Subject: Radio-controlled car that turns into a robot

Hello,

We sell radio-controlled toys to a large retail chain and need a new lead item: a racing car that rears up into a standing robot at one key press, with lights and sounds. We plan on 100,000 a year. The chain reviews its range and our terms every year, so we must be able to offer a fresh colour scheme each season without changing the shape of any part.

The toy is for children of six and over, indoors on hard floors and short carpet. It must drive and steer both as a car and as a robot, and turn on the spot when standing. We want at least 0.7 m/s, door sills of 5 mm crossed, and the change of shape done within 3 seconds either way. The arms must also move on command while it stands. Each hand may be given a 20 g accessory.

As a car it has to fit a display box of 380 x 220 x 140 mm inside. Standing, it should be between 240 and 310 mm tall. With its battery it may weigh 900 g at most.

Children will grab it, hold it back while it moves and force it by hand. It must survive a push of 25 N on the hands, the shoulders or the rear bodywork, and must not trap fingers. It has to pass EN 71-1 and EN 62115.

The transmitter and charger are separate articles. The charger takes our standard pack of four AA nickel cells: 4.8 V, 700 mAh, 58.2 x 14.8 x 51 mm, 78 g, with a fuse that holds 1.5 A, on a lead with a two-way RCY plug. The child takes the pack out for every charge, and nothing may come loose or get lost then. We expect 20 minutes of play per charge.

Please send us your proposal.

Kind regards

---

**What the toy has to survive**

I start from a budget of 715 g. The pieces add up to about 817 g, or 8.0 N, so I size with that. Standing free, the robot tips sideways when its shoulders, 211 mm up, are pushed with no more than 8.0 x 81 / 211 = 3.1 N. The full 25 N therefore only acts when a child holds the base.

**The tail stays down and the nose swings up**

The driven wheels must be on the floor in both shapes. One way is to rear the whole car up by the torque of its rear wheels, which saves a motor. With its centre of mass about 45 mm ahead of the axle, that takes 0.82 x 9.81 x 0.045 = 0.36 N m. The two wheel drives stall at 0.18 N m together, so it can't rise.

Instead the rear half stays on the floor with the battery, board and wheel motors, about 0.52 kg. Only the front half, about 0.30 kg with its arms, swings up on one hip axis. Its centre lies about 136 mm from the hip, so lifting takes 0.30 x 9.81 x 0.136 = 0.40 N m.

The toes touch down 92 mm ahead of the axle. About them the lying torso pulls with 0.30 x 55 = 16.5 kg mm and the base holds with at least 0.52 x 92 = 48 kg mm, so the base stays down.

The hip sits 43 mm up and turns 91.5 degrees. That brings the front axle to 22.1 mm above the floor, right for 44 mm wheels.

**Steering with two motors**

A steered front axle would hang 211 mm in the air when the robot stands. Each drive wheel therefore has its own size 130 motor, and the toy steers by their difference in speed. The front wheels roll free and scrub a little in turns.

Three stages of 12 to 42 teeth give 42.9 to 1. At 10,000 rpm the 70 mm wheels turn at 233 rpm, or 0.85 m/s. Running torque is 0.0007 x 42.9 x 0.73 = 0.022 N m per wheel, 1.25 N of push for the pair. Two stages would leave 0.4 N, 5 % of the weight, which is too little for carpet.

The half axles are 3 mm bolt steel. Their bearings reach out to the chassis walls, 12 mm from the tyre's middle. With 29 N on one wheel the axle sees 29 x 12 / 2.65 = 131 MPa.

**Toes and a sprung tail roller**

Standing, the weight lies an estimated 7 to 8 mm behind the axle, so something must hold up the tail. A fixed roller would lift the drive tyres when the toes climb a sill. I put the roller, 44 mm behind the axle, on a sprung arm. It needs 8.0 x 7.5 / 44 = 1.4 N, and the spring gives 0.92 N/mm x 4.1 mm x 10 / 20 = 1.9 N. The arm lets the roller rise 3.5 mm, enough for toes on a step of 3.5 x 92 / 44 = 7 mm.

**Lifting the torso without breaking teeth**

A third 130 motor drives four such stages and a 10-tooth pinion on a sector of a 70-tooth gear, 1050 to 1. It gives 0.43 N m running against the 0.40 needed, at 57 degrees a second. One stage fewer would give 0.14 N m.

A 25 N push forward at the shoulders puts 25 x 0.168 = 4.2 N m on the hip. At the sector's 28 mm radius that is 150 N on teeth of module 0.8, 6 mm wide: some 100 MPa at the root, which plastic teeth don't survive. So a spring presses two rings of V teeth together between gear and pinion. I estimate that they click over at 1.3 N m under a hand, or 46 N on the tooth, and at about 1.0 N m under the motor. Dry, the motor's figure rises to some 1.5 N m, still below its stall of 1.8. These values need testing.

**A slot that fingers can't enter**

A 14 mm acetal post carries the torso and runs in a 15.4 mm slot of a round hump. An open slot would be a finger trap. The post stands on a drum whose band, 17.8 mm wide, runs 0.6 mm under the hump and covers the slot in every position. The drum's 8 mm trunnions turn in the lids of the two gearboxes. They enter 5.8 mm, because a sideways push on a shoulder spreads the gearboxes by an estimated 4.5 mm.

**Arms of their own**

A push rod from the hip would raise the arms without a motor, but then they couldn't move while the robot stands. A flat size 300 motor in the torso turns one cross shaft at 150 to 1. It gives 0.059 N m. Two level arms with their accessories need about 2 x (0.03 x 9.81 x 0.03 + 0.02 x 9.81 x 0.054) = 0.04 N m.

Each forearm is pressed on its hub by a wave washer and slips at about 0.07 N m, so a child can force it. The arms have no end switch. Before the torso lies down they are driven against the frame, where they slip and come even.

**Mouldings, one colour each**

At 100,000 a year all plastic pieces are injection moulded. Thermoformed shells would need their bosses and bearings added. Shells are ABS with 1.6 mm walls. Every visible colour is a piece of its own, so a new scheme means other granulate in the same moulds; only the forearms' inner plates are chromed. Gear cases are PA6 and most gears acetal. Acetal wears on itself, which the greased, lightly loaded clusters can stand. The hip pinion has the highest tooth load and a clicking clutch, so it is PA6 against an acetal sector and clutch gear.

**Pack, board and the lead across the hip**

The pack slides into a bay in the tail. The door hooks in with two tongues and keeps its two M3 screws captive. They run in metal inserts, because the door is opened for every charge. A 32 mm strap ties the door to the bay, so that it can't be mislaid. It lies folded beside the bay's mouth, clear of the pack. A pull of 25 N puts 25 / 2.4 = 10 MPa on its narrower eye, which a hard polyurethane TPE bears. The board is screwed to the bay's front. Each 130 motor has its own resettable fuse, for when a child blocks it.

Only the arm motor's lead crosses the hip. It runs along the hip's axis, so it twists and doesn't stretch. Lamps stand on chassis posts, so nothing electric is fixed to the cover.

**Assembly and service**

The chassis takes speaker, switch and tail arm. The two gearboxes close round the drum and go in as one unit, then the bay with its board. The cover comes down over the post and is screwed from below. Wheels follow, then the torso closes round the post's square neck, with the arm unit, belly and chest last. The spoiler is cemented on. Apart from it and small trim, the shells come off with a screwdriver. The battery door comes with its strap staked on, and the strap is screwed to the bay before the pack goes in.

**Check against the brief**

- Car size: met, about 335 x 193 x 119 mm.
- Standing height: met, about 276 mm.
- Mass: 817 g of 900 by estimate, 14 % over my budget. The board's components aren't in it and must fit in the 83 g left, so the total is to be weighed.
- Speed: met by calculation, 0.85 m/s.
- Sills of 5 mm: the lowest point is 6.3 mm up and the tail arm allows 7 mm. As a car the toes carry up to 8.0 x 45 / 92 = 3.9 N, and at a 5 mm edge their 10 mm radius needs 1.73 x 3.9 = 6.8 N of push. The wheels stall at 5.2 N, so from rest it sticks. Larger toe wheels must be worked out, then climbing tested.
- Change of shape: met by calculation, the lift to be tested. Lying down takes 0.8 s for the arms, 1.6 s for the hip and 0.3 s to seat, 2.7 s in all. The lift takes 1.6 + 0.3 = 1.9 s at running speed, but has only 8 % of running torque in hand, on an estimated mass. Two accessories add 0.04 x 9.81 x 0.083 = 0.03 N m and use that up, so the lift with full hands or a low pack is to be tested. If it is too slow, it needs a stronger hip motor.
- Turning on the spot, arms on command: met by calculation. Stalled, the wheels turn the robot with 5.2 x 73 = 380 N mm; roller and toes resist with at most 1.9 x 44 + 0.26 x 92 = 108 N mm at a friction of 1. The arms have 0.059 N m for 0.04.
- Driving as a robot: to be tested. At stall the wheels push with 5.2 N, but with its centre of mass about 90 mm up the robot tips back over the tail roller from 8.0 x 36 / 90 = 3.2 N. Standing, the controller therefore takes 0.4 s from rest to full speed and as long to stop, which needs 0.82 x 0.85 / 0.4 = 1.7 N.
- Steering as a car: to be tested on hard floors and carpet, since toes and front wheels are dragged sideways. That takes 8.0 x 45 = 360 N mm times the friction, against 91 N mm running and 380 stalled. If it steers too stiffly, weight must move toward the axle.
- Lights and sounds: met, with two lamps behind red lenses and a 28 mm loudspeaker.
- Accessory of 20 g: partly met. The arm carries it, but the fist has no seat for it yet; that must be settled with the accessory.
- Push of 25 N: met by calculation for the spoiler's struts, the rest to be tested. The struts are 3.4 mm thick. Pushed rearward, they see 25 x 44 / (2 x 103) = 5.3 MPa, and sideways up to 25 x 44 / (2 x 26) = 21 MPa. At 2.4 mm it would be 42 MPa, about the limit of ABS. Pushed rearward at the shoulders, the post bears on the slot's end with 4.2 / 0.035 = 120 N, which no clutch relieves. A fist gives way sideways by an estimated 3 mm, and the trunnions keep little engagement in hand, 5.8 - 4.5 = 1.3 mm. If the test shows less, the gearboxes must be tied together.
- Trapped fingers: missed as drawn, and to be tested once changed. The slot is closed, but torso and cover still close on each other. At 40 mm from the hip the clutch lets 1.0 / 0.04 = 25 N through, and 38 N when dry. As the torso lies down, its weight adds up to 0.40 / 0.04 = 10 N. The edges that meet must leave room for a finger at both ends of the hip's travel, which may cost some of the closed look. Where they can't, the controller must reverse the hip when its motor's current jumps, at a limit to be worked out.
- Play time: met by calculation. Even at the pack fuse's 1.5 A, 0.7 Ah lasts 28 minutes.
- Pack change without loose parts: met. The screws stay in the door, and the door stays on its strap.
- New colours without new shapes: met.
- EN 71-1 and EN 62115: EN 71-1 is missed as long as the hip can trap a finger. All else is to be tested.

The room for fingers at the hip, the larger toe wheels and the fist's seat for the accessory aren't in the model that follows, and it can't be released without them.

design.py (build123d, millimetres) builds the pieces and their assembly, and ends with product, the parts list, where each made piece names the folder of its shop programs. Its other words: bodies: what moves as one, the first standing still; joins: how the copies of a body hold; joints: a tree, each at 0 in the pose drawn; stops: copies that meet at the end of a range; couples: gears, screws, belts and cables; followers: pushed along until they touch; rolls: how it runs on the floor; springs: their two ends; cables: drawn only; order: each copy with the way it comes from, and how far; show: about six seconds of the product at work; along: threaded on before the wire is fixed; yearly: how many are made in a year; spec: the ratings, loads, sizes and flows of such a product; drives: what moves each axis; tools: tool points with their payload. Part 1 of 4:

FILE: design.py
"""Radio-controlled racing car that rears up into a robot, drawn standing. It faces -y; y = 0 is the drive axle."""
import math
from functools import cache

from build123d import *


# ---- Mouldings and screws
WALL = 1.6
DRAFT, FINE = 1, 0.6  # degrees on walls, and on ribs, bosses and holes
SHUT = 3  # degrees on edges where the parting steps, so that steel shuts on steel without galling
COVE, ROOT = WALL / 2, WALL / 4  # radii inside the shells: where walls meet, and at the roots of ribs
CURVE = "curve"  # in place of a corner's radius: the outline runs smoothly through this point
BIG = dict(d=2.9, head=5.5, high=2.4, pilot=2.35, clear=3.2, boss=5.6, well=6.2)
SMALL = dict(d=2.2, head=4.2, high=1.8, pilot=1.8, clear=2.4, boss=4.6, well=4.8)
PIN_D, SHAFT_D = 2, 3  # gear and hinge pins; axles
PIN_GRIP, PIN_TIGHT, PIN_FREE, SHAFT_TIGHT, SHAFT_FREE = 1.94, 1.97, 2.1, 2.955, 3.1
TOE_PIN, WRIST_PIN, LEAD_IN, WASHER_T = 20, 18, 0.4, 0.8


def polar(centre, radius, angle):
    return centre[0] + radius * math.cos(math.radians(angle)), centre[1] + radius * math.sin(math.radians(angle))


def mirrored(half):
    """An outline from its +x half."""
    return [*half, *[(-p[0], *p[1:]) for p in reversed(half) if p[0]]]


def pair(*points):
    return [(s * p[0], *p[1:]) for p in points for s in (1, -1)]


def rect(u0, u1, v0, v1, radius=0):
    return [(u0, v0, radius), (u1, v0, radius), (u1, v1, radius), (u0, v1, radius)]


# ---- Axes, as (y, z)
WHEEL_D, FRONT_D, TOE_D = 70, 44, 20
AXLE, HIP, ELBOW, FRONT_AXLE = (0, WHEEL_D / 2), (-11, 43), (-17, 179.5), (-27.5, 211)
TOE, ROLLER = (-92, TOE_D / 2), (44, TOE_D / 2)
WHEEL_X, TOE_X, FRONT_X = 65, 52, 67.5
HIP_RANGE, ARM_RANGE, WRIST_RANGE = 91.5, (-18.3, 72.5), 30
ARM_DROOP = {1: 10, -1: 17}  # left and right forearm, below level

# ---- Wheels
RIM_R, TYRE_W, TYRE_STRETCH, SPOKES, TREAD_BLOCKS = 30, 16, 0.7, 7, 22
FRONT_W, STUB_D, STUB_END = 8.6, 5, -9.4
HEX, HEX_X, HEX_END, HEX_FLOOR = 6, 63, 74, 1.4  # a drive wheel slips onto a hexagon hub, and a screw holds it

# ---- Chassis
FLOOR, BELTLINE, DECK = 10.5, 44, 75
HALF_WIDTH, TAIL = 61, 71
CHASSIS = mirrored([(35.5, -47.5, 1.8), (37, -44), (HALF_WIDTH, -44, 5), (HALF_WIDTH, TAIL, 5)])
SIDE_RIBS = [43 + 4 * k for k in range(6)]
POCKET_X, POCKET_W, POCKET_Z, POCKET_Y = 26.5, 14, (13.5, 42), -35
GRILLE_Y, GRILLE_SCREW_Z = -42, 37
GRILLE_PLAY, GATE_ROOM = 0.4, 0.8  # round a grille, and under its lower edge, where the gate leaves a stub
GRILLE_EDGE = 0.3  # a chamfer on its rim clears the radius in the pocket
COVER_SCREWS = pair((52.5, -35.5), (52, 61))
# The tail roller rides on a sprung arm: 1.9 N at rest, 2.9 N after 3.5 mm, so that the toes stay down and the tyres keep the floor with the toes on a step of 7 mm
TAIL_PIVOT, TAIL_PIVOT_D, TAIL_SWING, TAIL_SPRING_Y = (24, 14.1), 3, 10, 14
TAIL_RAIL, TAIL_FOOT, TAIL_TOP, TAIL_EYE = (5.2, 8.2), (49, 54), 16.6, 3
TAIL_SPRING = dict(wire=0.4, outer=4.5, active_coils=4, free_length=9.6, fitted_length=5.5)
ROLLER_SCREW, ROLLER_SEAT = (0, TAIL_PIVOT[0] + 3.9), TAIL_PIVOT[1] + TAIL_PIVOT_D / 2 + 0.1  # its washer keeps the arm in its seat
SPEAKER_AT, SPEAKER_D, SWITCH_AT = (44.3, -15), 28, (-44, -15)
SLOT_W, POST_D = 15.4, 14
SLOT_END, SLOT_FOOT = -4.33, 35.03  # the post stops on these: the cover's y as it stands, the chassis' z as it lies

# ---- Body cover
HUMP_R = 36
POD_FOOT, POD_CREST, POD_LEAN = 6.3, 90, 4.5
POD_OUTER = [(60, -101), (62.8, -92, CURVE), (67.5, -80, CURVE), (73, -65, CURVE), (77.5, -48, CURVE), (80.5, -28, CURVE), (81, 0), (66, 40)]
POD_INNER = [(39.5, 40), (39.5, -52), (43.5, -101)]
POD_ROOM = [POD_INNER[0], (39.8, POD_INNER[-1][1])]  # inside, that wall runs straight
POD_ARCH = [(-44.5, 65), (-29, 77, CURVE), (-12, 83, CURVE), (8, 84, CURVE), (25, 79.5, CURVE), (42, 68)]
POD_CHEEK = [(-100, 0), (-99.6, 12.5), (-92, 15, CURVE), (-82, 21, CURVE), (-66, 34.5, CURVE), (-54, 50, CURVE)]
POD_EDGE, POD_PANELS = 1.2, [(0.5, [(-86, 0), (-86, 10.5), (-25, 43), (-25, 0)]), (1.1, [(-97, 0), (-97, 8.6), (-25, 9.4), (-25, 0)])]
RAMP, RAMP_PITCH = [POD_ARCH[0], (-51.5, BELTLINE), (-59, POD_FOOT)], 1.6
TROUGH = [(57.3, -104), (57.3, -88.5), (62, -86), (64.3, -80, CURVE), (69, -65, CURVE), (71.3, -53, CURVE), (72.6, -40), (43.1, -40), (43.4, -65), (44.8, -86), (46.7, -88.5), (46.7, -104)]
CHEEK_POCKETS = [([(71.5, -59), (73.9, -59), (70.6, -70), (68.6, -70)], 18), ([(68.3, -71.2), (70.2, -71.2), (65.9, -82.5), (64.4, -82.5)], 10),
                 ([(58.7, -89.9), (62.5, -89.9), (63.7, -86.5), (58.7, -89)], 13), ([(58.5, -97.6), (60, -97.6), (61.2, -94.1), (58.5, -94.1)], 11.5)]  # outlines and tops; they core the outer cheek from below
ARCH_R, HEEL, CHEEK_BACK = 37.5, -32, -47.5
LENS = [(19.5, -24), (25, -23.5, CURVE), (33, -25.5, CURVE), (35.2, -29.5, CURVE), (35, -36.5, CURVE), (32.5, -40, CURVE), (27.5, -41, CURVE), (22.5, -39.5, CURVE), (19.3, -35, CURVE), (18.6, -26)]
LENS_SEAT, LENS_T, LAMP_AT, LAMP_Z = HUMP_R - 0.6, 1.5, (POCKET_X, -37), 56
AERIAL_AT, AERIAL_TUBE, AERIAL_TOP = (39, 33), 83, 101

# ---- Spoiler and missile pods; a pod's own z runs forward along its axis from the face of its head
SPOILER = [(37, 102.5), (55, 104), (56, 107), (72, 108.5)]
FIN, FIN_X = [(37, 102), (72.5, 102), (72, 113), (60, 119), (57, 118.5), (37.2, 104.5)], 54.5
STRUT_X, STRUT_T, STRUT_FOOT, STRUT_DEEP = 34, 3.4, (30, 43.5), 5
MISSILE_AT, MISSILE_TILT, MISSILE_X = (22.5, 101.4), 63, 77
SLEEVE_Z, CAN_END, SLEEVE_D, CAN_D, LUG_R, LUG_ANGLE = (-7, -33), -63, 33, 38, 22, 45
BAR_Y, BAR_Z, SLEEVE_PANELS, HEAD_NOTCHES = (-8, 13), (-28, -39), 6, 18
BAR_SCREWS = pair((25.6, -31.6), (46, -31.6))  # from inside the cover, through four saddles
BULLET_RING, BULLET_D, BULLET_H = 10, 6.4, 7.5
MISSILES = Location((0, *MISSILE_AT), (MISSILE_TILT, 0, 0))

# ---- Battery bay and board
BAY_X, BAY_Z, BAY_Y, BAY_FLANGE = 33, (13.9, 66), (58, 74.6), (66.9, 68.6)
BAY_NOTCH, DOOR_SCREWS, INSERT_D, INSERT_L = 41, pair((37, 44)), 4, 4
DOOR_WAIST, TONGUE_X, TONGUE_H = (2.2, 6), (23, 31), 2.2
STRAP_SCREW, STRAP_PEG, STRAP_PEG_D, STRAP_LOW, STRAP_W, STRAP_T = (-37.8, 37), (-37.8, 27), 2.4, 17, 3.4, 1  # the strap that keeps the door on the bay
RETAINER = (2.4, 6, 0.3)  # each door screw's thread is turned once through a spring washer, which then rides on its waist and keeps it in the door
INLINE, INLINE_GRIP, INLINE_PITCH, PACK_PLUG_AT = (6.4, 4.2, 18), 7, 2.5, (30, 71.2, 28)  # JST RCY, two ways
PACK, PACK_X = (58.2, 14.8, 51), -3.3  # four AA cells of the largest size, with their tabs and sleeve
BOARD, BOARD_R, BOARD_T, BOARD_Y, BOARD_Z = (66, 46), 2, 1.6, 50.4, 47
BOARD_HOLES = pair((29, 17), (29, -17))
PH = dict(ways=2, pitch=2, half=2.95, front=-2.8, back=1.7, high=6, top=8)  # JST PH and XH
XH = dict(ways=2, pitch=2.5, half=3.7, front=-3.4, back=2.35, high=7, top=9.8)
XH_3 = dict(XH, ways=3, half=4.95)
SOCKETS = {"hip motor": (-3, 18.5, 0), "right motor": (5, 18.5, 0), "right lamp": (13, 18.5, 0), "left lamp": (21, 18.5, 0), "left motor": (28.5, 8.5, 90), "speaker": (28.5, -9, 90),
           "arm motor": (5.5, -18, 0), "standing switch": (13, -18, 0), "lying switch": (21, -18, 0)}  # x, y and turn on the board's face
SUPPLY_SOCKETS, AERIAL_SOCKET = {"power": (-4.25, -18, 0), "battery": (28.5, -0.3, 90)}, (-29, 4)
SUPPLY_SIZES = {"power": XH_3, "battery": XH}  # the switch's plug has three ways, the first empty, so that it can't change places with the pack's

MODULE, PINION, GEAR, SHIFT = 0.5, 12, 42, 0.3
HIP_MODULE, HIP_TEETH, SECTOR = 0.8, 10, 70
CENTRES, STAGE = MODULE * (PINION + GEAR) / 2, GEAR / PINION
GEAR_W, PINION_W, FIRST, LEVEL, BOX_DEPTH, END_PLAY = 2.6, 3.6, 2, 3.1, 15.6, 0.15
PIN_FOOT, GEAR_PIN = -0.4, 16  # the depth at which the pins stand, and their length
HIP_MESH = -32  # where the hip pinion stands, seen from the hip
# The hip's overload clutch: the pinion is fast on its shaft; the gear slides, and a spring presses its ring of V teeth (30 degree flanks, no lands) into the pinion's.
# It clicks over at 1.0 N m under the motor when greased (friction 0.1), and at 1.5 N m when dry (0.2); the motor stalls at 1.8. Places count from the gear's back.
DOGS, DOG_HIGH, DOG_BORE, DOG_D, HIP_GEAR_RISE = 15, 0.7, 7.2, 12, 0.5
DOG_FACE, DISC_T, HIP_PINION = 3.7, 2.3, 10.1
HIP_SPRING = dict(wire=0.8, outer=4.8, active_coils=8, free_length=14.2, fitted_length=10.6)  # 29 N seated, 35 N on the crests
HIP_SHAFT, HIP_SHAFT_FOOT, COLLAR_D, COLLAR_T = 42, -14.4, 4.8, 1
COLLAR_AT = -HIP_SPRING["fitted_length"] - COLLAR_T
MOTOR_130 = dict(d=20.1, flats=15.1, long=25, cap=5, tabs=3, shaft=9, boss=6.1, nose=1.6, screws=[], clamps=[10.7])
MOTOR_300 = dict(d=24.4, flats=None, long=12.3, cap=2.5, tabs=2.5, shaft=8, boss=6, nose=1.2, screws=pair((8.5, 0)), clamps=[])
MOTOR_SOCKET, MOTOR_PLAY, LID_PLAY = 8, 0.08, 0.05


def train(output, *angles):
    """Shafts from the output back to the motor, each one centre distance from the last."""
    shafts = [output]
    for angle in angles:
        shafts.append(polar(shafts[-1], CENTRES, angle))
    return shafts


WHEEL_TRAIN = train(AXLE, 225, 131, 88)
HIP_TRAIN = train(polar(HIP, HIP_MODULE * (HIP_TEETH + SECTOR) / 2, HIP_MESH), 28, 94, 148, 161)
ARM_TRAIN = train(ELBOW, -39, -118, -39, -123)
BOXES = {
    "left": dict(lid=11, way=1, trains=[WHEEL_TRAIN], motor=MOTOR_130, screws=[(-24, 22), (28, 18.5), (2, 52)], pads=[((24, 27), 4)]),
    "right": dict(lid=-11, way=-1, trains=[WHEEL_TRAIN, HIP_TRAIN], motor=MOTOR_130, screws=[(-24, 22), (28, 18.5), (29, 60)], pads=[]),
    "arm": dict(lid=-9.4, way=1, trains=[ARM_TRAIN], motor=MOTOR_300, screws=[(-22.6, 149), (-4, 185)], pads=[]),
}
FOOT_SCREWS, FOOT_Z, FOOT_T = pair((34, 18.5), (34, 25.5)), 21, 2.2
ARM_FOOT_SCREWS, ARM_FOOT_Y = [(-13.6, 136), (-13.6, 143)], -4
HALF_AXLE, ELBOW_SHAFT, TUBE_D = (11.2, 67.5), 83, 6.2
DRUM_R, DRUM_X, DRUM_WEB, BAND = 33.8, 8.9, 2, (-17, 193)
TRUNNION_D, TRUNNION_L = 8, 6  # they stay in the lids' bosses when a sideways push on the torso spreads the gearboxes
STRIKER_D, STRIKER_R, STRIKER_AT, STRIKER_END = 3, 24.5, -100, 9.4  # on the drum; it meets each end switch head on
END_SWITCH, LEVER_REACH, LEVER_T, LEVER_TOUCH = (4, 4, 4.8), 13, 0.3, 11.5
LEVER_TRAVEL, LEVER_PRESS = 20, 11  # degrees: the blade makes after 1 +-0.4 mm, is pressed 2.2 mm when the hip is on its stop, and bears 4 mm
GRIP, LID_GRIPS, DRUM_GRIP = 2.2, {"lying": (12.5, 58), "arm": (12.5, 100), "standing": (13.5, 140)}, (7.4, 11)  # ribs between which the leads are laid and fixed with hot melt
POST_Z, POST_SCREWS, POST_NECK, POST_FLATS, POST_SPINE, POST_NOTCH = (9, 61), (13, 20), (55, 57.4), 10.4, 2.5, (23.5, 29.5)

# ---- Torso. Rims and spines are side views (y, z); rows are (z, x from, x to, rim y, crest y, crest x, fullness).
HEM, WAIST_TOP, BEAM_Y = 81.5, 171.6, -14
RIM = [(HIP[0], 60), (HIP[0], 128), (0, 168), (0, 173.3), (BEAM_Y + WALL, 174), (BEAM_Y + WALL, 240), (-22.4, 285)]
FRAME_LINE = [*RIM[:3], (0, 200)]
SPINE = [(19, 70), (19, 105, CURVE), (17.8, 130, CURVE), (16, 150, CURVE), (12.8, 175, CURVE), (7.5, 200, CURVE), (2, 225, CURVE), (-5.5, 250, CURVE), (-16.5, 284)]
FUSELAGE = [(z, -w, w, rim, back, 0, 0.8) for z, w, rim, back in [(76, 27, -14, 21.5), (105, 27.5, -14, 21.5), (130, 27.5, -14, 20.5), (150, 26, -14, 18.5), (175, 21, -15, 15.3), (200, 16.5, -15, 10), (225, 14, -16, 4.5), (250, 12.6, -19, -3.2), (280, 11, -25, -13)]]
SKIRT = [(z, -62, 62, rim - 3, rim + 13, 0, 0.55) for z, rim in [(76, -11), (100, -11), (125, -10.5), (145, -6), (165, -1), (180, 1)]]
SKIRT_CREASES = [[(x, 108), (x + 1.8, 108), (x + 0.6, 132, CURVE), (tip + 1.2, 160), (tip, 160), (x - 1.4, 131.5, CURVE)] for x, tip in ((37, 27), (44, 32))]
CANOPY = [(z, -w, w, rim, back, 0, 0.65) for z, w, rim, back in [(108, 9.5, 15, 24), (126, 11, 14.5, 24.4), (149, 11.5, 12.5, 22.4), (175, 11.3, 9, 18.6), (200, 10.2, 3.5, 12.6), (228, 8.6, -3, 4.4)]]
CANOPY_Z, NOSE_TIP, NOSE_SCREW, NOSE_BOSS_Y, NOSE_SEAT = (112.5, 224), 276, (0, 266.5), -25, -22.6
FLANGE = mirrored([(32, HEM, 3), (35, 104.5), (52.5, 105, 3), (52.5, 136, 20), (41, 158, 20), (29, 173.2, 2)])
SKIRT_ROOM = [(5, HEM, 4), *[(x, z, max([3, *radius]) if radius else 0.1) for x, z, *radius in FLANGE if x > 0], (5, FLANGE[5][1], 4)]  # under the left skirt
FLANGE_SCREWS, FLANGE_BOSS_Y, FLANGE_SEAT = pair((46, 114)), -17.3, -15
SPIGOT = 2.2  # the back shell's bosses enter the frame and the nose's tongue so far
BELLY_SCREWS, BELLY_Y = pair((13.8, 87), (12, 108.5)), -28
PANEL_SCREW, PANEL_T, PANEL_LINES = (0, 112), 1.4, (96.5, 100, 108, 118.5)
TRIM_WINDOW = [(23, 84.5), (27, 84.5), (30.2, 108, 1.5), (41.5, 108, 1.5), (41, 127), (26.3, 127)]
BEAM_SCREW, HEAD_SCREW, UPPER_ARM_AT = (0, 203), (0, 233), (44.2, 204)
CHEST_Y, CHEST_SCREWS, CHEST_SEAT, WING_SCREWS = -35.6, pair((27, 184.6)), -24, [(55.5, 229), (66, 181)]
CARRIER_X, WELL = 62.4, 23
BEAM_RIBS, BEAM_RIB, ARM_PLUG_AT = (195.5, 211), [(17, 9), (60, 4)], (-12.5, 118.5)  # the ribs' z, and their (x, height)
SHOULDER_PLATE = [(18.8, 225), (22.8, 232.5), (35, 233), (46, 227), (50.2, 221), (48.4, 214.6), (24, 214.6)]
STUD_AT, STUDS = (33, 223.5), [(0, 0), (-8.6, 0), (8.8, 0), (-4.2, 3.6), (4.3, 3.2), (-4.2, -3.6), (4.3, -3.6)]
SHIELD, SHIELD_PEGS = mirrored([(7.4, 182, 1), (16.2, 192.3, 1), (15.7, 209.6, 1)]), pair((8, 203))
HELMET = [(z, -w, w, -12, y, 0, 0.58) for z, w, y in [(239.5, 17.3, -32), (243, 16.8, -31), (247, 15, -28.8), (251, 11.3, -25.5), (254, 6, -21), (255, 2.5, -18.5)]]
FACE = [(z, -w, w, -12, y, 0, 0.5) for z, w, y in [(214.5, 8, -31), (219, 11.5, -31.3), (226, 15, -31), (231, 16, -29.6), (236, 16.2, -30), (243, 15.8, -29.6)]]
WING = [(133, 68.5, 72, -23, -18.2, 70.3, 0.7), (139, 65, 73, -23.5, -12, 69, 0.75), (147, 62, 73.5, -25, -6.4, 67.5, 0.8), (167, 56.5, 75, -28, 2.3, 65, 0.85), (184, 52, 76.5, -31, 7.2, 63.5, 0.85), (199, 48.5, 77.3, -33, 11, 62, 0.85),
        (214, 47, 77.3, -34, 11.7, 61, 0.83), (230, 46, 77, -35, 8.2, 58, 0.72), (245, 45.5, 74.5, -35, 0.6, 55, 0.62), (257, 45.5, 69.5, -35, -9.5, 53.5, 0.6), (267, 46, 61.5, -35, -20.5, 52, 0.6), (273, 47.5, 56, -35, -28.5, 51.5, 0.6)]
WING_RIMS = [(128, 70, -19, 70.6, -19), (147, 65.5, -11.5, 71, -22.5), (165, 61.5, -4, 71, -25.5), (189, 56, -4, 73, -29.5), (194, 53, -12.2, 73, -30), (236, 51, -12.2, 73, -33), (251, 50, -12.2, 69, -33), (263, 50, -23, 62, -33), (272, 50.5, -32, 54, -33), (278, 50.5, -33, 54, -33)]
WING_STRUT, STRUT_Y = [(50, 251), (47, 250.5), (32, 235.5), (16.5, 231), (17, 214), (50, 214)], (-12.2, -9.6)
WING_BULGE = [(59, 276, 1.5), (52.2, 244, 8), (55, 236, 3), (69, 236, 3), (74, 249, 8)], [(58.5, 260, 1), (53, 244, 8), (55.5, 236.6, 1.5), (59.5, 236.6, 1.5), (60.5, 244, 8)]
HEADLAMP_AT, HEADLAMP_LOOK = (66.5, -11, 246), (0.68, 0.52, 0.52)
HEADLAMP = [(-1, 19, 1), (-10, 4, 5), (-9, -8, 4), (3, -18, 1), (8.5, -8, 8), (7.5, 6, 10)]
HEADLAMP_BULBS = [(3, -8), (-3, -4)]

# ---- Forearm, about the elbow: x as on the robot's left, the fist toward -y
HUB_X, HUB_D, JOURNAL_D, CLUTCH_X = (37.3, 45.8), 15, 5.8, 50
SLEEVE_X, NECK_D, SHIM_T = 30.5, 8.4, 0.2  # the hub's sleeve runs in the chest's wall
CLUTCH_OD, CLUTCH_ID, CLUTCH_T, CLUTCH_HIGH = 14, 8.2, 0.15, 0.6  # the wave washer, 1.08 high when free
FOREARM_INSIDE = [(HUB_X[1], 30), (HUB_X[1], -12), (38.6, -39), (38.6, -75)]
FOREARM_END, CUFF_END, CUFF_X, WRIST, FOREARM_SCREW, FOREARM_SEAT = -41, -50.5, 51.5, (45.8, -53.5), (-28, 0), 42.5
CLUTCH_WELL, GAUNTLET_RIB_Z, GAUNTLET_RIB_T, GAUNTLET_RIB_HIGH = 16, 7.3, 1, 7  # inside the forearm, two ribs run from a collar round the clutch to the cuff
CREST_Y, CREST_FOOT, CREST_TOP, CREST_NOTCHES = (-38, -22), 12.7, 14.6, (-33.5, -30, -26.5)  # the plated ridge that lies over the forearm
KNUCKLE_Z, FINGER_PITCH, FINGER_X, FINGER_Y = (6.6, 9.8), 4.2, (-16.6, -3.3), (2.9, -6)


# ---- Drafted features. A view says where an outline's u and v lie, and along which axis it is drawn out.
def PLAN(u, v, w):
    return Vector(u, v, w)


def FRONT(u, v, w):
    return Vector(u, w, v)


def SIDE(u, v, w):
    return Vector(w, u, v)


def outline(view, corners, w, inset=0):
    """A closed sketch outline through corners (u, v) or (u, v, radius), moved inward by inset."""
    given = [Vector(p[0], p[1]) for p in corners]
    kinds = [p[2] if len(p) > 2 else 0 for p in corners]
    count = len(given)
    turn = math.copysign(1, sum(given[k - 1].cross(given[k]).Z for k in range(count)))
    ways = [(given[(k + 1) % count] - given[k]).normalized() for k in range(count)]
    normals = [Vector(-d.Y, d.X) * turn for d in ways]
    at = lambda p: view(p.X, p.Y, w)
    stops = []
    for k, kind in enumerate(kinds):
        mitre = (normals[k - 1] + normals[k]) / (1 + normals[k - 1].dot(normals[k]))
        point = given[k] + mitre * inset
        if kind and kind != CURVE:
            convex = math.copysign(1, ways[k - 1].cross(ways[k]).Z * turn)
            radius = max(kind - convex * inset, 0.2)
            run = radius * math.tan(math.radians(ways[k - 1].get_angle(ways[k]) / 2))
            stops.append([at(point - ways[k - 1] * run), at(point + (mitre - mitre.normalized()) * radius * convex), at(point + ways[k] * run)])
        else:
            stops.append([at(point)])
    edges, through, lengths = [Edge.make_three_point_arc(*stops[0])] if len(stops[0]) > 1 else [], [stops[0][-1]], [0]
    for k in range(1, count + 1):
        stop = stops[k % count]
        through.append(stop[0])
        lengths.append(lengths[-1] + (given[k % count] - given[k - 1]).length)
        if kinds[k % count] != CURVE:
            edges.append(Edge.make_spline(through, parameters=lengths) if len(through) > 2 else Edge.make_line(*through))
            if len(stop) > 1 and k < count:
                edges.append(Edge.make_three_point_arc(*stop))
            through, lengths = [stop[-1]], [0]
    return Wire(edges)


def taper(a, b, draft):
    return abs(b - a) * math.tan(math.radians(draft))


def block(view, corners, a, b, draft=DRAFT, inset=0, to=None):
    """An outline drawn out from a to b. It narrows by the draft on the way, or goes over into another outline."""
    first = outline(view, corners, a, inset)
    if not draft and not to:
        return Solid.extrude(Face(first), view(0, 0, b - a))
    return Solid.make_loft([first, outline(view, to or corners, b, inset + (0 if to else taper(a, b, draft)))], ruled=True)


def rod(view, at, d, a, b, draft=FINE):
    """A round peg or hole, d across at a, that narrows by the draft toward b."""
    plane = Plane(view(*at, a), z_dir=view(0, 0, b - a))
    return Solid.make_cone(d / 2, d / 2 - taper(a, b, draft), abs(b - a), plane) if draft else Solid.make_cylinder(d / 2, abs(b - a), plane)


def boss(view, at, d, tip, root):
    return rod(view, at, d, tip, root, -FINE)


def lead_in(view, at, d, mouth, inward, size=LEAD_IN):
    """The chamfer at the mouth of a bore that runs toward inward."""
    return rod(view, at, d + 2 * size, mouth, mouth + math.copysign(size + 0.1, inward - mouth), 45)


def rib(view, corners, tip, root):
    return block(view, corners, tip, root, -FINE)


def across(corners, inset=0, reach=100):
    """A side view drawn out across the whole robot."""
    return block(SIDE, corners, -reach, reach, 0, inset)


def ahead(line, shift=0):
    """All that lies in front of a line in the side view."""
    return across([*[(p[0] + shift, *p[1:]) for p in line], (-120, line[-1][1]), (-120, line[0][1])])


def behind(line, shift=0):
    return across([*[(p[0] + shift, *p[1:]) for p in line], (120, line[-1][1]), (120, line[0][1])])


def turned(corners, inset=0):
    """A section (radius, z) revolved about z."""
    return Solid.revolve(Face(outline(FRONT, corners, 0, inset)), 360, Axis.Z)


def fan(centre, radii, angles):
    """Corners of a piece of a ring."""
    steps = [angles[0] + (angles[1] - angles[0]) * k / 8 for k in range(9)]
    return [(*polar(centre, r, a), CURVE if 0 < k < 8 else 0) for r, run in zip(radii, (steps, steps[::-1])) for k, a in enumerate(run)]


def facets(points):
    """A faceted solid round its corner points."""
    return ConvexPolyhedron(points, align=Align.NONE, mode=Mode.PRIVATE).solid().clean()


def inside(solid, wall=WALL, *open_to, cove=0):
    """The room in a faceted solid; it runs out through the faces that look the ways given. cove: the radius in all its corners."""
    box = solid.bounding_box()
    room = Solid.make_box(*(v + 20 for v in box.size), Plane(box.min - Vector(10, 10, 10)))
    for face in solid.faces():
        normal = face.normal_at()
        step = 2 if any(normal.dot(Vector(way)) > 0.99 for way in open_to) else -wall - cove
        room = room.cut(Plane(face.center() + normal * step, z_dir=normal) * Solid.make_box(600, 600, 300, Plane((-300, -300, 0)))).solid()
    return room.offset_3d([], cove, tolerance=1e-6) if cove else room


def coved(shape, where, radius=COVE):
    """Rounds those of its sharp edges at whose middle the test holds. A room that is rounded so leaves a radius between its walls."""
    solid, sides = shape.solid(), {}
    for face in solid.faces():
        for edge in face.edges():
            sides.setdefault(edge, []).append(face)
    sharp = [edge for edge, faces in sides.items() if len(faces) == 2 and where(edge @ 0.5) and Vector.get_angle(*(f.normal_at(edge @ 0.5) for f in faces)) > 30]
    return solid.fillet(radius, sharp)


def sculpted(rows, wall=0):
    """A smooth arched body along z through its rows; with a wall, the room inside it."""
    slope = lambda k, i: (rows[min(k + 1, len(rows) - 1)][i] - rows[max(k - 1, 0)][i]) / (rows[min(k + 1, len(rows) - 1)][0] - rows[max(k - 1, 0)][0])
    up = math.copysign(1, rows[0][4] - rows[0][3])
    thick = lambda k, i: wall * math.hypot(1, slope(k, i))
    rows = [(z, x0 + thick(k, 1), x1 - thick(k, 2), rim - up * (wall > 0), crest - up * thick(k, 4), x, full) for k, (z, x0, x1, rim, crest, x, full) in enumerate(rows)]
    steps = [math.hypot(b[0] - a[0], b[4] - a[4]) for a, b in zip(rows, rows[1:])]
    rates = [[(v - u) / h for u, v in zip(a, b)] for a, b, h in zip(rows, rows[1:], steps)]
    slopes = [rates[0], *([2 * p * q / (p + q) if p * q > 0 else 0 for p, q in zip(a, b)] for a, b in zip(rates, rates[1:])), rates[-1]]
    sections, count = [], 2 * len(rows)
    for i in range(count):  # even steps, so that the loft doesn't bulge
        s, k = i * sum(steps) / (count - 1), 0
        while k < len(steps) - 1 and s > steps[k]:
            s, k = s - steps[k], k + 1
        t, h = s / steps[k], steps[k]
        z, x0, x1, rim, crest, x, full = [(1 + 2 * t) * (1 - t) ** 2 * a + t * (1 - t) ** 2 * h * p + t * t * (3 - 2 * t) * b + t * t * (t - 1) * h * q for a, b, p, q in zip(rows[k], rows[k + 1], slopes[k], slopes[k + 1])]
        lean, knee = taper(rim, crest, 1.5), rim + full * (crest - rim)
        left = Edge.make_bezier((x0, rim, z), (x0 + lean, knee, z), (x + full * (x0 - x), crest, z), (x, crest, z))
        right = Edge.make_bezier((x, crest, z), (x + full * (x1 - x), crest, z), (x1 - lean, knee, z), (x1, rim, z))
        sections.append(Wire([left, right, Edge.make_line((x1, rim, z), (x0, rim, z))]))
    return Solid.make_loft(sections)


def other_side(shape):
    return shape.mirror(Plane.YZ)


def both(*shapes):
    return [*shapes, *map(other_side, shapes)]


def union(*shapes):
    return shapes[0].fuse(*shapes[1:])


def cut(*shapes):
    """Takes these out of the piece that is being built."""
    add([solid for shape in shapes for solid in shape.solids()], mode=Mode.SUBTRACT)


def join(*shapes):
    add([solid for shape in shapes for solid in shape.solids()])


def teeth(module, count, shift, first=0, last=None):
    """Involute teeth, 20 degrees, tooth 0 on +x: a whole gear, or a sector from one tooth to another."""
    pitch, alpha = module * count / 2, math.radians(20)
    base, root, tip = pitch * math.cos(alpha), pitch - (1.25 - shift) * module, pitch + (1 + shift) * module
    involute = lambda a: math.tan(a) - a
    thickness = math.pi / 2 + 2 * shift * math.tan(alpha) - 0.12  # in modules, less the backlash
    half = lambda r: thickness / count + involute(alpha) - involute(math.acos(min(base / r, 1)))
    at = lambda r, a: Vector(r * math.cos(a), r * math.sin(a))
    radii, step, edges = (root, (root + tip) / 2, tip), 2 * math.pi / count, []
    for k in range(first, count if last is None else last + 1):
        a = k * step
        edges += [Edge.make_three_point_arc(*(at(r, a - half(r)) for r in radii)), Edge.make_line(at(tip, a - half(tip)), at(tip, a + half(tip))),
                  Edge.make_three_point_arc(*(at(r, a + half(r)) for r in radii[::-1])), Edge.make_line(at(root, a + half(root)), at(root, a + step - half(root)))]
    if last is not None:
        edges += [Edge.make_line(edges[-1] @ 1, (0, 0, 0)), Edge.make_line((0, 0, 0), edges[0] @ 0)]
    return Face(Wire(edges))


# ---- The car's rear half. The shells share the car's datum, as their tools do.
def chassis_notches():
    """Open to the rim: the end of the post's slot, the axle tubes' seats and the battery bay."""
    rim, (y, z), r = BELTLINE + 5, AXLE, TUBE_D / 2 + 0.08
    slot = mirrored([(SLOT_W / 2, SLOT_FOOT, SLOT_W / 2 - 0.1), (SLOT_W / 2 + 0.3, rim)])
    seat = [(y + u, *rest) for u, *rest in mirrored([(r - taper(z, z - r, SHUT), z - r, r - 0.1), (r + taper(z, rim, SHUT), rim)])]
    return [block(FRONT, slot, -52, -42, 0), *both(block(SIDE, seat, HALF_WIDTH - 5, 100, 0)), bay_notch(FLOOR + WALL)]


def bay_notch(end):
    """The battery bay's opening in the chassis or in the cover, from the belt line to that height; the door hides its edges."""
    start = BELTLINE + math.copysign(5, BELTLINE - end)
    half = BAY_NOTCH + 0.15
    return block(FRONT, mirrored([(half + taper(BELTLINE, start, SHUT), start), (half - taper(BELTLINE, end, SHUT), end)]), TAIL - 3.5, 120, 0)


def chassis_pockets():
    """The two grille pockets with their screw holes, which a slide forms."""
    pocket = block(FRONT, rect(POCKET_X - POCKET_W / 2, POCKET_X + POCKET_W / 2, *POCKET_Z, 0.6), -50, POCKET_Y, FINE)
    return both(coved(pocket, lambda p: p.Y > POCKET_Y - 1, ROOT), rod(FRONT, (POCKET_X, GRILLE_SCREW_Z), BIG["pilot"], GRILLE_Y + WALL, POCKET_Y + 3.5))


def make_chassis():
    top = FLOOR + WALL
    bevel = facets(pair((17, -50, 8), (17, -39, 8), (13, -50, 18)))
    housing = rib(PLAN, rect(POCKET_X - POCKET_W / 2 - 1.3, 35.6, -49, POCKET_Y + 1.3), BELTLINE + 1, FLOOR)
    with BuildPart() as chassis:
        join(block(PLAN, CHASSIS, BELTLINE, FLOOR))
        chamfer(chassis.faces().sort_by(Axis.Z)[0].edges(), 0.6)
        cut(bevel)
        room = block(PLAN, CHASSIS, BELTLINE, top, inset=WALL)
        towers = [boss(PLAN, at, BIG["well"] + 2.8, BELTLINE, FLOOR) for at in COVER_SCREWS]
        spine = rib(PLAN, rect(POCKET_X - 2.4, POCKET_X + 2.4, POCKET_Y, POCKET_Y + 2.7), GRILLE_SCREW_Z + 3, FLOOR)  # covers the screw's point
        room = coved(room.cut(*both(housing)), lambda p: p.Z < top + 0.1 or p.Y < GRILLE_Y and abs(p.X) < POCKET_X and p.Z < BELTLINE - 1)
        cut(room.cut(Pos(0, 1.3, 1.3) * bevel, *both(spine), *towers))
        join(*[s for y in SIDE_RIBS for s in both(block(PLAN, rect(HALF_WIDTH - 1.3, HALF_WIDTH + 0.7, y - 1.2, y + 1.2), BELTLINE, FLOOR + 1.5, to=rect(HALF_WIDTH - 1.6, HALF_WIDTH + 0.1, y - 0.8, y + 0.8)))])
        # sump under the hip drum
        sump = rect(-12.5, 12.5, HIP[0] - 17, HIP[0] + 17, 3)
        join(block(PLAN, sump, FLOOR + 0.5, FLOOR - 4, 2))
        fillet(chassis.edges(Select.NEW), COVE)
        cut(coved(block(PLAN, sump, top + 1, FLOOR - 4 + WALL, 2, WALL), lambda p: p.Z < FLOOR))
        # gearbox bosses, guides for the battery bay, the speaker's seat and the switch's pocket
        join(*[boss(PLAN, at, BIG["boss"], FOOT_Z, top) for at in FOOT_SCREWS])
        fillet(chassis.edges(Select.LAST).group_by(Axis.Z)[0], ROOT)
        join(*both(rib(PLAN, rect(BAY_NOTCH - 2, BAY_NOTCH - 0.8, 60, BAY_FLANGE[0] - 0.3), top + 14, top)))
        join(rod(PLAN, SPEAKER_AT, SPEAKER_D, top, top + 1).cut(rod(PLAN, SPEAKER_AT, SPEAKER_D - 4, top + 1, top)))
        x, y = SWITCH_AT
        join(block(PLAN, rect(x - 7.9, x + 7.9, y - 5, y + 5), top, top + 5).cut(block(PLAN, rect(x - 6.5, x + 6.5, y - 3.6, y + 3.6), top + 5, top)))
        cut(block(PLAN, rect(x - 4.5, x + 4.5, y - 2, y + 2), FLOOR, top))
        cut(*[rod(PLAN, polar(SPEAKER_AT, r, 360 * k / n), 2.8, FLOOR, top) for r, n in ((0, 1), (4.8, 6), (9.6, 12)) for k in range(n)])
        # the tail arm's seat, its spring's peg, and the roller's ribbed window
        (y, z), r, (near, far) = TAIL_PIVOT, TAIL_PIVOT_D / 2 + 0.1, (ROLLER[0] + TAIL_EYE + 1, ROLLER[0] + TOE_D / 2 + 1.4)
        join(rib(PLAN, rect(0.3 - TAIL_RAIL[0], TAIL_RAIL[0] - 0.3, y - r - 1.3, y + r + 1.3), ROLLER_SEAT, top), boss(PLAN, ROLLER_SCREW, BIG["boss"], ROLLER_SEAT, top), rod(PLAN, ROLLER_SCREW, BIG["boss"], FLOOR, FLOOR - 2.4))
        join(rod(PLAN, (0, TAIL_SPRING_Y), 3.4, top, top + 1.2, 10))
        join(*[block(PLAN, rect(-36, 36, v + 0.2, v + 1.4), FLOOR, FLOOR - 2.4) for v in (near, far)], *both(block(PLAN, rect(4.4, 5.6, near + 0.6, far + 1), FLOOR, FLOOR - 2.4)))
        fillet(chassis.edges(Select.LAST).group_by(Axis.Z)[-1], ROOT)
        window = mirrored([(4.2, ROLLER[0] - TOE_D / 2 - 1), (4.2, ROLLER[0] - TAIL_EYE - 0.6), (TOE_PIN / 2 + 0.4, ROLLER[0] - TAIL_EYE - 0.6), (TOE_PIN / 2 + 0.4, near), (4.2, near), (4.2, far)])
        cut(block(SIDE, [(y - r - 0.05, z + 3), (y - r, z - r, r - 0.05), (y + r, z - r, r - 0.05), (y + r + 0.05, z + 3)], -6, 6, 0), block(PLAN, window, FLOOR - 3, top + 1, FINE))
        cut(rod(PLAN, ROLLER_SCREW, BIG["pilot"], ROLLER_SEAT, FLOOR - 1.2), *[rod(PLAN, at, BIG["pilot"], FOOT_Z, top + 0.6) for at in FOOT_SCREWS])
        # slotted lugs for the battery door's tongues, and slit posts for the lamps
        lug = block(PLAN, rect(TONGUE_X[0] - 3, TONGUE_X[1] + 3, TAIL - 2, BAY_Y[1] + WALL + 2.4, 1), top, FLOOR)
        join(*both(lug.cut(block(PLAN, rect(TONGUE_X[0] - 0.3, TONGUE_X[1] + 0.3, BAY_Y[1] - 0.3, BAY_Y[1] + WALL + 0.2), top, FLOOR, 4))))
        x, y = LAMP_AT
        hollow = [rod(PLAN, LAMP_AT, 4, LAMP_Z + 1, LAMP_Z), rod(PLAN, LAMP_AT, 3.3, LAMP_Z + 1, BELTLINE), block(PLAN, rect(x - 1.3, x + 1.3, y, y + 4), LAMP_Z + 1, BELTLINE, FINE)]
        join(*both(rod(PLAN, LAMP_AT, 6.2, BELTLINE, LAMP_Z + 1).cut(*hollow)))
        cut(*[rod(PLAN, at, BIG["well"] + 0.7, FLOOR, BELTLINE - 2) for at in COVER_SCREWS])
        cut(*[rod(PLAN, at, BIG["clear"], BELTLINE, BELTLINE - 3, 0) for at in COVER_SCREWS], *chassis_notches())
        left, hole, right, other_hole = chassis_pockets()
        cut(left, right)
        join(*both(boss(FRONT, (POCKET_X, GRILLE_SCREW_Z), BIG["boss"], GRILLE_Y + WALL, POCKET_Y)))
        cut(hole, other_hole)
    return chassis.part


def make_grille():
    """About its screw, face on y = 0."""
    half, low, high, deep = POCKET_W / 2 - GRILLE_PLAY, POCKET_Z[0] + GATE_ROOM - GRILLE_SCREW_Z, POCKET_Z[1] - GRILLE_PLAY - GRILLE_SCREW_Z, POCKET_Y - GRILLE_Y
    with BuildPart() as grille:
        join(block(FRONT, rect(-half, half, low, high, 0.6), deep, 0))
        chamfer(grille.faces().sort_by(Axis.Y)[-1].edges(), GRILLE_EDGE)
        cut(coved(block(FRONT, rect(-half, half, low, high), deep, WALL, inset=1.2), lambda p: p.Y < deep - 1, 0.6))
        join(*[block(FRONT, rect(1 - half, half - 1, z - 0.7, z + 0.7), 0, -0.7, 20) for z in range(-21, -3, 2)])
        cut(rod(FRONT, (0, 0), BIG["clear"], -1, WALL, 0))
    return grille.part


def hump(inset=0):
    section = [(0, -44), (29.5, -44), (29.5, -36.4), (HUMP_R, -35.2, 2.6), (HUMP_R, 35.2, 2.6), (29.5, 36.4), (29.5, 44), (0, 44)]
    moved = [(0, -46), (29.5 - inset, -46), (29.5 - inset, inset - 36.4), (HUMP_R - inset, inset - 35.2, 1), (HUMP_R - inset, 35.2 - inset, 1), (29.5 - inset, 36.4 - inset), (29.5 - inset, 46), (0, 46)]
    return Location((0, *HIP), (0, 90, 0)) * turned(moved if inset else section)


def deck(inset=0):
    """The rear deck; its shoulders fall away under the missile pods."""
    plan = mirrored([(HALF_WIDTH, HIP[0]), (HALF_WIDTH, TAIL, 5)])
    section = mirrored([(70, 20), (70, 46), (55, DECK, 3)])
    return block(PLAN, plan, BELTLINE, DECK + 2, inset=inset).fuse(block(PLAN, plan, BELTLINE, 30, 0, inset)) & block(FRONT, section, -20, 80, 0, inset)


def pod_plan(inset=0, inner=POD_INNER):
    upper = [(p[0] - POD_LEAN, p[1] - 1.5 * (p[1] > 30), *p[2:]) for p in POD_OUTER] + [(x + 1.4, y - 1.5 * (y > 30)) for x, y in inner]
    return block(PLAN, POD_OUTER + inner, POD_FOOT, POD_CREST, inset=inset, to=upper)


def ramp_y(z):
    (y0, z0), (y1, z1) = RAMP[:2] if z > RAMP[1][1] else RAMP[1:]
    return y0 + (y1 - y0) * (z - z0) / (z1 - z0)


@cache
def side_pod():
    """The left pod and its room: an arch over the wheel, and a ribbed ramp between two cheeks that run out to the toe."""
    side = [*POD_CHEEK, (*POD_ARCH[0], CURVE), *POD_ARCH[1:], (POD_ARCH[-1][0], 0)]
    pod = pod_plan() & across(side)
    pod = pod.fillet(POD_EDGE, [e for e in pod.edges() if e.length > 100 and e.center().Z > BELTLINE and e.bounding_box().min.Y < TOE[0]])
    outboard = block(PLAN, [(TOE_X + 7, -110), (100, -110), (100, 0), (TOE_X + 7, 0)], 0, POD_CREST, 0)
    pod = pod.fuse(*[pod_plan(-proud) & across(panel) & outboard for proud, panel in POD_PANELS])
    steps = [RAMP[0][1] - 1 - RAMP_PITCH * k for k in range(34)]
    ribs = [p for z in steps for p in ((ramp_y(z) + 0.6, z + 0.1), (ramp_y(z - RAMP_PITCH) + 0.65, z - 0.1))]
    front = [(RAMP[0][0] + 0.8, 80), (RAMP[0][0] + 0.6, RAMP[0][1]), *ribs, (RAMP[2][0], 0), (-110, 0), (-110, 80)]
    trough = block(PLAN, TROUGH, POD_FOOT - 1, 80, -0.7) & across(front)
    back = [(RAMP[2][0] - 0.6, 0), (RAMP[1][0] + 0.6, RAMP[1][1]), (POD_ARCH[0][0] + 0.6, POD_ARCH[0][1]), *POD_ARCH[1:], (POD_ARCH[-1][0], 0)]
    pockets = [block(PLAN, corners, POD_FOOT, top, 1.5) for corners, top in CHEEK_POCKETS]
    return pod.cut(trough, *pockets), coved(pod_plan(WALL, POD_ROOM) & across(back, WALL), lambda p: p.Z > POD_FOOT + 1)


def under_cover():
    """What the cover leaves free for the chassis and the wheels."""
    arch = [(HEEL, 0), (HEEL - 0.5, POD_FOOT + 3), (-36.6, 24, CURVE), *[(*polar(AXLE, ARCH_R, a), CURVE) for a in range(180, 29, -30)], (*polar(AXLE, ARCH_R, 12),), (ARCH_R + 1, 0)]
    plan = lambda front: mirrored([(64, front), (64, -28), (120, -28), (120, 120)])
    return [block(PLAN, plan(CHEEK_BACK - taper(0, BELTLINE, SHUT)), 0, BELTLINE, to=plan(CHEEK_BACK)), *both(block(SIDE, arch, HALF_WIDTH + 0.3, 120, 0))]


def cover_bay():
    return bay_notch(BAY_Z[1] + 2)


def toe_hole():
    """One core pin forms it in both cheeks."""
    return rod(SIDE, TOE, PIN_TIGHT, TOE_X - 10, TOE_X + 12, 0).fuse(rod(SIDE, TOE, PIN_TIGHT, TOE_X + 12, 100, -FINE))


def hip_cylinder(radius):
    return rod(SIDE, HIP, 2 * radius, -55, 55, 0)


def on_missiles(y, z):
    return tuple((MISSILES * Pos(0, y, z)).position)[1:]


def saddle(x):
    """A hollow wedge on the deck, on whose back the launcher's bar lies."""
    (y, z), slope, foot = on_missiles(BAR_Y[0], BAR_Z[0] + 1.4), math.tan(math.radians(MISSILE_TILT)), DECK - 1
    return facets([point for s in (1, -1) for point in ((x + s * 4.7, y, z), (x + s * 4.9, y - (z - foot) / slope, foot), (x + s * 4.9, y + (z - foot) * slope, foot))])

def make_cover():
    pod, pod_room = side_pod()
    saddles = [saddle(x) for x, _ in BAR_SCREWS]
    engine = [facets(pair((w, 25.5, DECK - 1), (w, 41, DECK - 1), (w - 1.2, 29.5, z), (w - 1.2, 37, z))) for w, z in ((5, 83.5), (13, 81), (20, 78))]
    with BuildPart() as cover:
        join(hump(), deck(), *both(pod), *engine, *saddles, rod(PLAN, AERIAL_AT, 3.8, DECK - 1, AERIAL_TUBE, 2))
        walls = both(rib(PLAN, rect(HALF_WIDTH - 1.3, HALF_WIDTH - 0.4, -41, 45), BELTLINE, POD_CREST))  # behind the wheels
        joists = [rib(PLAN, rect(x + s * 4 - 0.5, x + s * 4 + 0.5, 28 if abs(x) < STRUT_X else 35, 65), DECK - WALL - 2.8, DECK - 1) for x, _ in BAR_SCREWS for s in (1, -1)]  # under the saddles
        pod_room = coved(pod_room.cut(*walls), lambda p: abs(p.X - HALF_WIDTH + 1) < WALL and p.Z > DECK, ROOT)
        under_deck = coved(deck(WALL), lambda p: p.Z > BAY_Z[1] and p.Y > HIP[0] + 3).cut(*walls, *joists)
        under_deck = coved(under_deck, lambda p: p.Z > DECK - WALL - 1 and abs(p.X) < HALF_WIDTH - 8 and 20 < p.Y < 66, ROOT)
        room = union(hump(WALL), under_deck, *both(pod_room), *[inside(e, WALL, (0, 0, -1), cove=r) for humps, r in ((engine, COVE), (saddles, ROOT)) for e in humps])
        bosses = [boss(PLAN, at, BIG["boss"], BELTLINE, POD_CREST) for at in COVER_SCREWS]
        guides = both(rib(PLAN, rect(BAY_NOTCH - 2, BAY_NOTCH - 0.8, 60, BAY_FLANGE[0] - 0.3), DECK - 10, DECK))
        sockets = both(rib(PLAN, rect(STRUT_X - STRUT_T / 2 - 1.4, STRUT_X + STRUT_T / 2 + 1.4, STRUT_FOOT[0] - 1.4, STRUT_FOOT[1] + 1.4), DECK - STRUT_DEEP - 1.4, DECK))
        tongues = both(rib(PLAN, rect(HALF_WIDTH - 1.6, HALF_WIDTH - 0.3, -3, 3), AXLE[1] + TUBE_D / 2 + 0.1, POD_CREST))  # they bear on the axle tubes
        cut(room.cut(*bosses, *guides, *sockets, *tongues))
        cut(*under_cover(), cover_bay())
        join(*[block(PLAN, rect(x - 0.6, x + 0.6, 29.8, 36.7), z - 0.2, z + 0.7, 10) for x, z in pair((2.2, 83.5), (7.6, 81), (10.2, 81))])  # the engine's fins, stacks and pipe
        join(*[rod(PLAN, at, 3, 77.8, 79.6, 5) for at in pair((16, 31.3), (16, 35.2))], block(PLAN, rect(-17, 17, 19.5, 22), DECK - 0.2, DECK + 1.2, 20))
        join(*[tongue & under_cover()[0] for tongue in tongues])
        join(*[s for y in SIDE_RIBS for s in both(block(PLAN, rect(HALF_WIDTH - 1.3, HALF_WIDTH + 0.7, y - 1.2, y + 1.2), BELTLINE, 62, to=rect(HALF_WIDTH - 1.5, HALF_WIDTH + 0.3, y - 0.95, y + 0.95)))])
        # the post's slot, and the seats and windows of the lenses
        cut(block(PLAN, [(-SLOT_W / 2, -60), (SLOT_W / 2, -60), (SLOT_W / 2, SLOT_END, 7.5), (-SLOT_W / 2, SLOT_END, 7.5)], BELTLINE - 1, POD_CREST, -FINE))
        cut(*both(block(PLAN, LENS, 58, 82, -FINE).cut(hip_cylinder(LENS_SEAT))))
        cut(*both(block(PLAN, LENS, 58, 82, -FINE, 1.3)))
        # slots for the launcher's slanted screws, sockets for the spoiler's struts, and the aerial's bore with its funnel
        for x, z in BAR_SCREWS:
            y, r = on_missiles(BAR_Y[0] - WALL / 2, z)[0], BIG["clear"] / 2
            cut(block(PLAN, rect(x - r, x + r, y - r - 0.3, y + r + 0.3, r - 0.1), DECK, POD_CREST, FINE))
        cut(*both(block(PLAN, rect(STRUT_X - STRUT_T / 2, STRUT_X + STRUT_T / 2, *STRUT_FOOT), DECK - STRUT_DEEP, DECK + 0.1, -FINE, -0.05)))
        cut(rod(PLAN, AERIAL_AT, 1.6, DECK - WALL, AERIAL_TUBE), lead_in(PLAN, AERIAL_AT, 1.6, DECK - WALL, AERIAL_TUBE, 0.8))
        cut(*[rod(PLAN, at, BIG["pilot"] + 0.1, BELTLINE, BELTLINE + 14) for at in COVER_SCREWS], *both(toe_hole()))
    return cover.part


def make_lens_left():
    with BuildPart() as lens:
        join(block(PLAN, LENS, 58, 82, -FINE, 0.15) & hip_cylinder(LENS_SEAT + LENS_T))
        cut(hip_cylinder(LENS_SEAT))
    return lens.part


def make_lens_right():
    return mirror(make_lens_left(), Plane.YZ)


def under_spoiler():
    """The room under the blade, between the fins."""
    low, (y0, z0), (y1, z1) = FIN[0][1], SPOILER[0], SPOILER[-1]
    return across([(y0 - 1 - taper(low, z0, SHUT), low), (y0 - 1, z0), *SPOILER, (y1 + 1, z1), (y1 + 1 + taper(low, z1, SHUT), low)], reach=FIN_X)


def make_spoiler():
    y0, y1, low = SPOILER[0][0], SPOILER[-1][0], FIN[0][1]
    with BuildPart() as spoiler:
        join(block(SIDE, [*SPOILER, (y1 - 0.2, SPOILER[3][1] + 1.8), (SPOILER[2][0] - 1.4, SPOILER[2][1] + 1.8), (SPOILER[1][0] - 1.4, SPOILER[1][1] + 1.8), (y0 + 0.4, SPOILER[0][1] + 1.8)], -FIN_X, FIN_X, 0))
        join(*both(block(PLAN, rect(FIN_X - 1.3, FIN_X + 1.3, y0 - 5, y1 + 5), low, 122) & across(FIN)))
        join(*both(block(PLAN, rect(FIN_X - 1.3, FIN_X - 0.5, y0 - 5, y1 + 5), low, 112, -DRAFT) & across(FIN) & under_spoiler()))
        top, foot = on_missiles(BAR_Y[1], BAR_Z[0]), on_missiles(BAR_Y[0], BAR_Z[0])
        (front, back), tip = STRUT_FOOT, DECK - STRUT_DEEP
        strut = across([(y0 + 1, SPOILER[0][1] + 0.8), SPOILER[0], (front - 0.05, DECK), (front, tip), (back, tip), (foot[0] - 0.1, foot[1]), (top[0] - 0.1, top[1]), (top[0], SPOILER[1][1] + 0.6)])
        join(*both(rib(PLAN, rect(STRUT_X - STRUT_T / 2, STRUT_X + STRUT_T / 2, front - 5, 60), tip, 106) & strut))
    return spoiler.part


def lug_places(side):
    """The two screws that hold a can to its sleeve, about the pod's axis."""
    return [polar((0, 0), LUG_R, a - side * LUG_ANGLE) for a in (0, 180)]


def launcher_bar(inset=0):
    return block(PLAN, rect(-MISSILE_X + 8, MISSILE_X - 8, *BAR_Y, 2), BAR_Z[1], BAR_Z[0] - inset, inset=inset)


def bar_holes():
    """The pilot holes for the bar's screws, on one slide."""
    return [rod(FRONT, at, BIG["pilot"] + 0.2, BAR_Y[0] - 8, BAR_Y[0] + 8.6) for at in BAR_SCREWS]


def can_room():
    lugs = [rod(PLAN, (MISSILE_X + x, y), SMALL["boss"] + 3.4, SLEEVE_Z[1], BAR_Z[1] - 1, -SHUT) for x, y in lug_places(1)]
    return both(rod(PLAN, (MISSILE_X, 0), CAN_D + 3, SLEEVE_Z[1], BAR_Z[1] - 1, -SHUT), *lugs)


def make_launcher():
    """The bar with both sleeves, in the pods' frame."""
    front, back = SLEEVE_Z
    r = SLEEVE_D / 2
    section = [(r - 2.9, front), (r - 0.8, front), (r - 0.7, front - 3.5), (r - 0.1, front - 4), (r + 0.2, back + 3), (CAN_D / 2 + 0.1, back + 2), (CAN_D / 2 + 0.2, back), (r - 1.6, back), (r - 2.2, front - 3), (r - 2.9, front - 2.9)]
    with BuildPart() as launcher:
        room = coved(launcher_bar(WALL), lambda p: p.Z > BAR_Z[0] - WALL - 0.1 and abs(p.X) < 1).cut(*both(rod(PLAN, (MISSILE_X, 0), CAN_D + 0.6, back - 7, front, -FINE)))
        room = room.cut(*[block(FRONT, [(x - 2.9, BAR_Z[0]), (x - 2.7, z - 2.7, 2.6), (x + 2.7, z - 2.7, 2.6), (x + 2.9, BAR_Z[0])], BAR_Y[0], BAR_Y[0] + 11, 0) & ahead([(BAR_Y[0] + 10, BAR_Z[1]), (BAR_Y[0] + 10.3, BAR_Z[0])]) for x, z in BAR_SCREWS])
        join(launcher_bar().cut(room, *can_room(), *both(rod(PLAN, (MISSILE_X, 0), SLEEVE_D - 1, front, BAR_Z[1] - 1, 0))))
        join(*both(Pos(MISSILE_X, 0) * turned(section)))
        lugs = [(MISSILE_X + x, y) for x, y in lug_places(1)]
        webs = [Pos(MISSILE_X, 0) * Rot(0, 0, a - LUG_ANGLE) * block(PLAN, rect(r - 1, LUG_R, -1.6, 1.6), back, back + 4.6) for a in (0, 180)]
        join(*both(*[rod(PLAN, at, 7, back, back + 5) for at in lugs], *webs))
        cut(*both(*[rod(PLAN, at, SMALL["well"], back + 5, back + 2) for at in lugs]))
        cut(*both(*[rod(PLAN, at, SMALL["clear"], back + 3, back, 0) for at in lugs]))
        panel = block(PLAN, [(r - 1.2, -4), (r + 0.85, -3.4), (r + 1.15, 0), (r + 0.85, 3.4), (r - 1.2, 4)], back + 2.2, front - 7, FINE)
        join(*both(*[Pos(MISSILE_X, 0) * Rot(0, 0, 360 * (k + 0.5) / SLEEVE_PANELS - LUG_ANGLE) * panel for k in range(SLEEVE_PANELS)]))
        cut(*bar_holes())
    return launcher.part


def make_missile_head():
    front, r = SLEEVE_Z[0], SLEEVE_D / 2
    places = [(0, 0), *[polar((0, 0), BULLET_RING, 90 + 60 * k) for k in range(6)]]
    with BuildPart() as head:
        join(turned([(0, 0), (r - 2, 0, 0.8), (r - 1.9, -3), (r - 1.2, -3.4), (r - 1.1, front), (r - 2.95, front), (r - 2.95, front - 2.8), (r - 4.2, front - 2.8), (r - 4.4, -WALL, COVE), (0, -WALL)]))
        bullet = turned([(0, -0.5), (BULLET_D / 2, -0.5), (BULLET_D / 2 - 0.25, 2.4, CURVE), (BULLET_D / 2 - 1.2, 5.4, CURVE), (0.6, BULLET_H), (0, BULLET_H)])
        join(*[Pos(*at) * bullet for at in places])
        cut(*[rod(PLAN, at, 3.6, -WALL - COVE, BULLET_H - 3, 9) for at in places])
        with PolarLocations(0, HEAD_NOTCHES):
            cut(block(PLAN, rect(r - 1.75, r, -1, 1), -2.5, front + 1.2, 2))
    return head.part


def make_missile_can():
    """From its mouth on z = 0, lugs on x."""
    r, end = CAN_D / 2, CAN_END - SLEEVE_Z[1]
    with BuildPart() as can:
        join(turned([(0, 0), (r, 0), (r - 0.5, end + 5, 4), (r - 4, end, 2), (0, end)]))
        for a in (0, 180):
            join(Rot(0, 0, a) * rod(PLAN, (LUG_R, 0), SMALL["boss"] + 1, 0, -9.5), Rot(0, 0, a) * block(PLAN, rect(r - 1.2, LUG_R, -1.3, 1.3), 0, -9))
        cut(turned([(0, 0), (r - WALL, 0), (r - 0.5 - WALL, end + 5.5, 2.4), (r - 4.8, end + WALL, 1), (0, end + WALL)]))
        cut(*[rod(PLAN, at, SMALL["pilot"], 0, -8.2) for at in pair((LUG_R, 0))])
    return can.part


INSERT_Y = BAY_Y[1] + WALL - DOOR_WAIST[1]
